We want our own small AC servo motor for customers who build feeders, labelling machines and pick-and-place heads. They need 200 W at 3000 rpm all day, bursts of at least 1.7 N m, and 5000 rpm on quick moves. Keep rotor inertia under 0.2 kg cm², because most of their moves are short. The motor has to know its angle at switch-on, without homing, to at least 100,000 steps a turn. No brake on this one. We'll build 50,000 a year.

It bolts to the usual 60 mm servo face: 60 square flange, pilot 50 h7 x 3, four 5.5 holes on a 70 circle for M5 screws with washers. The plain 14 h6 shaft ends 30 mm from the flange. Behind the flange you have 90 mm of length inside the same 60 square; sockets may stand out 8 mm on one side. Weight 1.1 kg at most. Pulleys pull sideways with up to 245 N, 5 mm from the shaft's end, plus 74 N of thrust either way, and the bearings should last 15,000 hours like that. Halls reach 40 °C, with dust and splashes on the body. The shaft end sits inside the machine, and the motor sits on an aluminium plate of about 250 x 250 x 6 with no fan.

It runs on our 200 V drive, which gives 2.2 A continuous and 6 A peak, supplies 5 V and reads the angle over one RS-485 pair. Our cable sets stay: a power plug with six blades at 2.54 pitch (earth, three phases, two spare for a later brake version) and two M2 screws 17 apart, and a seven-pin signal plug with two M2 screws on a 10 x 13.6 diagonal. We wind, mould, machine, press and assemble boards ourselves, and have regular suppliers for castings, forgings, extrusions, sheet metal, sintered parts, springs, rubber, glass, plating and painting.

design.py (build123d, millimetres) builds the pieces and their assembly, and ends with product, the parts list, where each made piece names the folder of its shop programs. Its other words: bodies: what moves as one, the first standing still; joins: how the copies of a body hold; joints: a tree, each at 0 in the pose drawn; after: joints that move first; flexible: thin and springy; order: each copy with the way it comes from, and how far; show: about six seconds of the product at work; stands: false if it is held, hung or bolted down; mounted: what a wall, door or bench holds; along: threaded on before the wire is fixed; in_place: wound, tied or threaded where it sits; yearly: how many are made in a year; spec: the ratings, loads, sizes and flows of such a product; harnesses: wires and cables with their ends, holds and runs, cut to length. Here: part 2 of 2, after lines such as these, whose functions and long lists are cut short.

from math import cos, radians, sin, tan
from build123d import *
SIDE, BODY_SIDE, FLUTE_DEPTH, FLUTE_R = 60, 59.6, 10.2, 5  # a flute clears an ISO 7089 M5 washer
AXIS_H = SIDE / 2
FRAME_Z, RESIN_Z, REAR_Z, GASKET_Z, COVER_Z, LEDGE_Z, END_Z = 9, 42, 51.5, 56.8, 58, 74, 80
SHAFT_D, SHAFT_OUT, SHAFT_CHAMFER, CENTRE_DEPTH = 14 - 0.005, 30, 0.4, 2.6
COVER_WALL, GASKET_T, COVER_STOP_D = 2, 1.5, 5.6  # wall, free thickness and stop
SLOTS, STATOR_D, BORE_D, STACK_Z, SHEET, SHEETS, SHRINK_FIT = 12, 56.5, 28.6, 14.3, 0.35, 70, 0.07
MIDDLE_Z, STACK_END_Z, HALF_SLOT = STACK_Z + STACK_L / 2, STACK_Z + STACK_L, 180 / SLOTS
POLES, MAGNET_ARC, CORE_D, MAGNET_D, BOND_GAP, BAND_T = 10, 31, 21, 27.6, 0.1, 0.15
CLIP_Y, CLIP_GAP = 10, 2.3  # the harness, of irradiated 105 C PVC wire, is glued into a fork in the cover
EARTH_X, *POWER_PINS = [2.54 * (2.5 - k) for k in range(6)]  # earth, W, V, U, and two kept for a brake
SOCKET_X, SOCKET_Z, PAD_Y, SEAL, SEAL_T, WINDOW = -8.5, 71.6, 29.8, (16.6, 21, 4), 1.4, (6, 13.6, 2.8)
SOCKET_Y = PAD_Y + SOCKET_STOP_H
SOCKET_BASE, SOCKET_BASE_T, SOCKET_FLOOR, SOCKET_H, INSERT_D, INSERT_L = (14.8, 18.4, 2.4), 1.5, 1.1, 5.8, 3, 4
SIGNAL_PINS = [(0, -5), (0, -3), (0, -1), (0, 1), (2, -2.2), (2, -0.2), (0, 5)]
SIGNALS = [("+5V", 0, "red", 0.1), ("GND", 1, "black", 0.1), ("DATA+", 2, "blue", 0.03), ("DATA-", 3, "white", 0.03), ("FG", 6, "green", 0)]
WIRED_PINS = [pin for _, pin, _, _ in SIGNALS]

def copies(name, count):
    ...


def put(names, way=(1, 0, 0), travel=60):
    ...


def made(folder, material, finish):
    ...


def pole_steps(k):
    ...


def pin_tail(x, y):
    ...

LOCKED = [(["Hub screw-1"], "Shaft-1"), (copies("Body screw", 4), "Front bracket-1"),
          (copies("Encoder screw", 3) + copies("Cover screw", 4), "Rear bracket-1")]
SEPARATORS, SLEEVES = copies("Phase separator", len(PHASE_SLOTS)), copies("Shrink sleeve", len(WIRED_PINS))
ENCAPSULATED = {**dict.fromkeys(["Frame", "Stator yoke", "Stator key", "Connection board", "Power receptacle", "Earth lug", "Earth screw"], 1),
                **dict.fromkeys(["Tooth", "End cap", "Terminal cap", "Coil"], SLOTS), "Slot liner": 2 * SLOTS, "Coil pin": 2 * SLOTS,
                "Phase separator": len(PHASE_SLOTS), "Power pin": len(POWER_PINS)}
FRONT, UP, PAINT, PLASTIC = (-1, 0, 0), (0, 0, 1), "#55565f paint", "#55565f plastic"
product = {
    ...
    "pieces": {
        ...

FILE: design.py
        "Coil": made("coil", "copper winding", "copper"),
        "Coil pin": made("coil_pin", "brass C260", "tin"),
        "Phase separator": made("phase_separator", "aramid paper", "#efe6c8 plastic"),
        "Connection board": made("connection_board", "FR4", "green plastic"),
        "Earth lug": made("earth_lug", "brass C260", "gold"),
        "Power receptacle": made("power_receptacle", "PBT-GF30 V0", PLASTIC),
        "Power pin": made("power_pin", "brass C260", "gold"),
        "Encapsulation": made("encapsulation", "epoxy moulding compound", PLASTIC),  # class F, silica-filled to expand like aluminium
        "Shaft": made("shaft", "steel C45", "steel"),
        "Rotor core": made("rotor_core", "electrical steel M270-35A", "steel"),
        "Magnet": made("magnet", "magnet NdFeB", "nickel"),
        "Retaining band": made("retaining_band", "insulation winding", "#c9c08f plastic"),  # glass roving in epoxy
        "Rear bracket": made("rear_bracket", "aluminium A380", PAINT),
        "Encoder holder": made("encoder_holder", "PBT-GF30", "black plastic"),
        "Encoder hub": made("encoder_hub", "stainless steel 303", "stainless steel"),
        "Code disc": made("code_disc", "soda-lime glass", "clear"),  # its chromium code tracks are not drawn
        "Reticle": made("reticle", "soda-lime glass", "clear"),  # its chromium slits are not drawn
        "Encoder board": made("encoder_board", "FR4", "green plastic"),
        "Cover gasket": made("cover_gasket", "rubber NBR", "#55565f rubber"),
        "Encoder cover": made("encoder_cover", "PBT-GF30", PLASTIC),
        "Receptacle seal": made("receptacle_seal", "rubber NBR", "#55565f rubber"),
        "Encoder receptacle": made("encoder_receptacle", "PBT-GF30", PLASTIC),
        "Signal pin": made("signal_pin", "brass C260", "gold"),
        # Both bearings have contact seals (2RS); at the rated shaft loads and 3000 rpm the front one lasts about 20,000 h, the rear one 40,000
        "Front bearing inner": {"bought": "BEARING 6003"},
        "Front bearing outer": {"bought": "BEARING 6003"},
        "Rear bearing inner": {"bought": "BEARING 6201"},
        "Rear bearing outer": {"bought": "BEARING 6201"},
        "Wave washer": {"bought": "wave spring washer 27.7 x 34.5 x 0.46, free height 3, 98 N at 1.2",
                        "material": "spring steel", "finish": "blackened steel", "flexible": True},
        "Retaining ring": {"bought": "internal circlip DIN 472 32 x 1.2", "material": "spring steel", "finish": "blackened steel", "flexible": True},
        "Emitter": {"bought": "infrared point-source LED 850 nm 20 mA, TO-46 with collimating lens, half angle 2 degrees, formed leads",
                    "finish": "clear", "grams": 0.3},
        "Detector": {"bought": "optical encoder sensor 17 bit 3.3 V, QFN-16", "finish": "black plastic", "grams": 0.1},
        "Shrink sleeve": {"bought": "heat-shrink tube 1.6, 2:1, polyolefin", "material": "LDPE", "finish": "black plastic", "flexible": True},
        "Hub washer": {"bought": "large washer ISO 7093 3.2 x 9 x 0.8", "material": "steel", "finish": "zinc steel"},
        "Stator key": {"bought": "ISO2338 1.5x20"},
        "Body screw": {"bought": "ISO4762 M3x50"},
        "Earth screw": {"bought": "ISO4762 M3x6"},
        "Hub screw": {"bought": "ISO7380 M3x8"},  # its low head turns below the board's top, out of the wires' reach
        "Encoder screw": {"bought": "ISO7045 M2x16"},
        "Cover screw": {"bought": "ISO7045 M3x22"},
        "Receptacle screw": {"bought": "TAPPING 1.7x5", "finish": "blackened steel"},
        "Insert": {"bought": "INSERT M2x4"}},
    "bodies": {"stator": ["Frame-1"],
               "rotor": ["Shaft-1", "Rotor core-1", *copies("Magnet", POLES), "Retaining band-1", "Front bearing inner-1",
                         "Rear bearing inner-1", "Encoder hub-1", "Code disc-1", "Hub washer-1", "Hub screw-1"]},
    "joins": [
        *[[tooth, "Stator yoke-1", "press"] for tooth in copies("Tooth", SLOTS)], ["Stator key-1", "Stator yoke-1", "glue"],
        ["Stator yoke-1", "Frame-1", "press"],  # the frame is shrunk on hot
        *[["Encapsulation-1", part, "overmould"] for name, count in ENCAPSULATED.items() for part in copies(name, count)],
        *[join for k, pin in enumerate(copies("Coil pin", 2 * SLOTS)) for join in (
            [f"Terminal cap-{k // 2 + 1}", pin, "overmould"], [f"Coil-{k // 2 + 1}", pin, "solder"], [pin, "Connection board-1", "solder"])],
        *[join for pin in copies("Power pin", len(POWER_PINS)) for join in (
            ["Power receptacle-1", pin, "overmould"], [pin, "Connection board-1", "solder"])],
        ["Power receptacle-1", "Earth lug-1", "overmould"],
        ["Rear bearing outer-1", "Rear bracket-1", "glue"],  # retaining compound keeps the ring from creeping
        ["Rotor core-1", "Shaft-1", "press"], ["Front bearing inner-1", "Shaft-1", "press"], ["Rear bearing inner-1", "Shaft-1", "press"],
        *[[magnet, other, "glue"] for magnet in copies("Magnet", POLES) for other in ("Rotor core-1", "Retaining band-1")],
        *[[screw, seat, "glue"] for screws, seat in LOCKED for screw in screws],  # thread locker that a tool can undo
        ["Code disc-1", "Encoder hub-1", "glue"], ["Emitter-1", "Encoder holder-1", "glue"], ["Reticle-1", "Detector-1", "glue"],
        ["Emitter-1", "Encoder board-1", "solder"], ["Detector-1", "Encoder board-1", "solder"],
        *[[sleeve, f"Signal pin-{pin + 1}", "press"] for sleeve, pin in zip(SLEEVES, WIRED_PINS)],  # shrunk on after soldering
        *[["Encoder receptacle-1", part, "overmould"] for part in copies("Signal pin", len(SIGNAL_PINS)) + copies("Insert", 2)]],
    "joints": [{"name": "shaft", "type": "hinge", "on": "stator", "moves": "rotor", "at": [MIDDLE_Z, 0, AXIS_H], "axis": [1, 0, 0]}],
    # Terminal caps, receptacles and the encapsulation are moulded round what they hold, and magnets are laid on radially
    # The code disc goes on the clamped hub: while the shaft turns in its own bearings, it is centred under a camera
    # until its tracks lie within 0.003 of the axis (one arc minute), and its adhesive is then cured by UV light
    # Magnetising, balancing (putty on the core's ends), sealant on the joint faces and storing the zero have no step
    "order": [
        {"group": "stator", "steps": [
            {"put": ["Stator yoke-1"]}, *[step for k in range(1, SLOTS + 1) for step in pole_steps(k)], put(SEPARATORS),
            put("Stator key-1"), put("Frame-1"),
            {"group": "power", "steps": [{"put": ["Earth lug-1", *copies("Power pin", len(POWER_PINS))]}, put("Power receptacle-1", UP),
                                         put("Connection board-1", FRONT)]},
            put("@power"), put("Earth screw-1"), put("Encapsulation-1")]},
        {"group": "rotor", "steps": [
            {"put": ["Shaft-1"]}, put("Rotor core-1"), put(copies("Magnet", POLES)), {"put": ["Retaining band-1"], "in_place": "wound"},
            put(["Front bearing inner-1", "Front bearing outer-1"], FRONT)]},
        {"group": "rear", "steps": [
            {"put": ["Rear bracket-1"]}, put(["Rear bearing inner-1", "Rear bearing outer-1"], FRONT), put("Retaining ring-1", FRONT)]},
        {"group": "board", "steps": [{"put": ["Encoder board-1"]}, put("Detector-1", FRONT), put("Reticle-1", FRONT)]},
        {"group": "cover", "steps": [
            {"group": "socket", "steps": [{"put": copies("Signal pin", len(SIGNAL_PINS)) + copies("Insert", 2)}, put("Encoder receptacle-1", UP),
                                          put(SLEEVES, (0, 0, -1))]},
            {"put": ["Encoder cover-1"]}, put("Receptacle seal-1", UP), put("@socket", UP), put(copies("Receptacle screw", 2), UP)]},
        {"put": ["Front bracket-1"]}, put("Wave washer-1"), put("@rotor"), put("@stator", travel=70), put("@rear"),
        put(copies("Body screw", 4)), put("Encoder hub-1"), put("Hub washer-1"), put("Hub screw-1"),
        put("Encoder holder-1"), put("Emitter-1"), put("Code disc-1"), put("@board"), put(copies("Encoder screw", 3)),
        put("Cover gasket-1"), put("@cover"), put(copies("Cover screw", 4))],
    "harnesses": [{
        "name": "Encoder", "after": "Receptacle screw-2",  # soldered before the receptacle goes on, plugged in as the cover does
        "ends": {"board": {"board": "Encoder board-1", "ref": "J1"},
                 "socket": {"on": "Encoder receptacle-1", "by": "solder", "at": pin_tail(0, 0), "out": [0, 0, -1],
                            "pins": {net: pin_tail(*SIGNAL_PINS[pin]) for net, pin, _, _ in SIGNALS}}},
        "holds": {"relief": {"by": "glue", "on": "Encoder cover-1", "at": [END_Z - COVER_WALL - CLIP_GAP / 2, SOCKET_X, AXIS_H + CLIP_Y], "along": [0, 0, -1]}},
        "runs": [{"via": ["socket", 17, "relief", 75, [76, -9, 22], [75.5, 1, 13], [75, 12, 19], "board"], "cover": "twisted"}],
        "wires": [[net, f"board.{k + 1}", f"socket.{net}", f"AWG28 {colour}", amps] for k, (net, _, colour, amps) in enumerate(SIGNALS)]}],
    "show": [{"move": {"shaft": 90}, "seconds": 0.8}, {"move": {"shaft": -90}, "seconds": 1.2},
             {"move": {"shaft": 1080}, "seconds": 4, "steady": True}],
    "stands": False,
    "mounted": ["Front bracket-1"],
    "spec": {"size": [SHAFT_OUT + END_Z, SIDE, AXIS_H + SOCKET_Y + SOCKET_H], "grams": 900, "volts": 200, "watts": 200,
             "mates": [["Front bracket-1", "servo 60"]],
             "loads": [{"joint": "shaft", "newton_metres": 1.9},
                       {"on": "Shaft-1", "newtons": 245, "way": [0, 0, -1], "at": [5 - SHAFT_OUT, 0, AXIS_H]},
                       {"on": "Shaft-1", "newtons": 74, "way": [1, 0, 0], "at": [-SHAFT_OUT, 0, AXIS_H]}]},
}
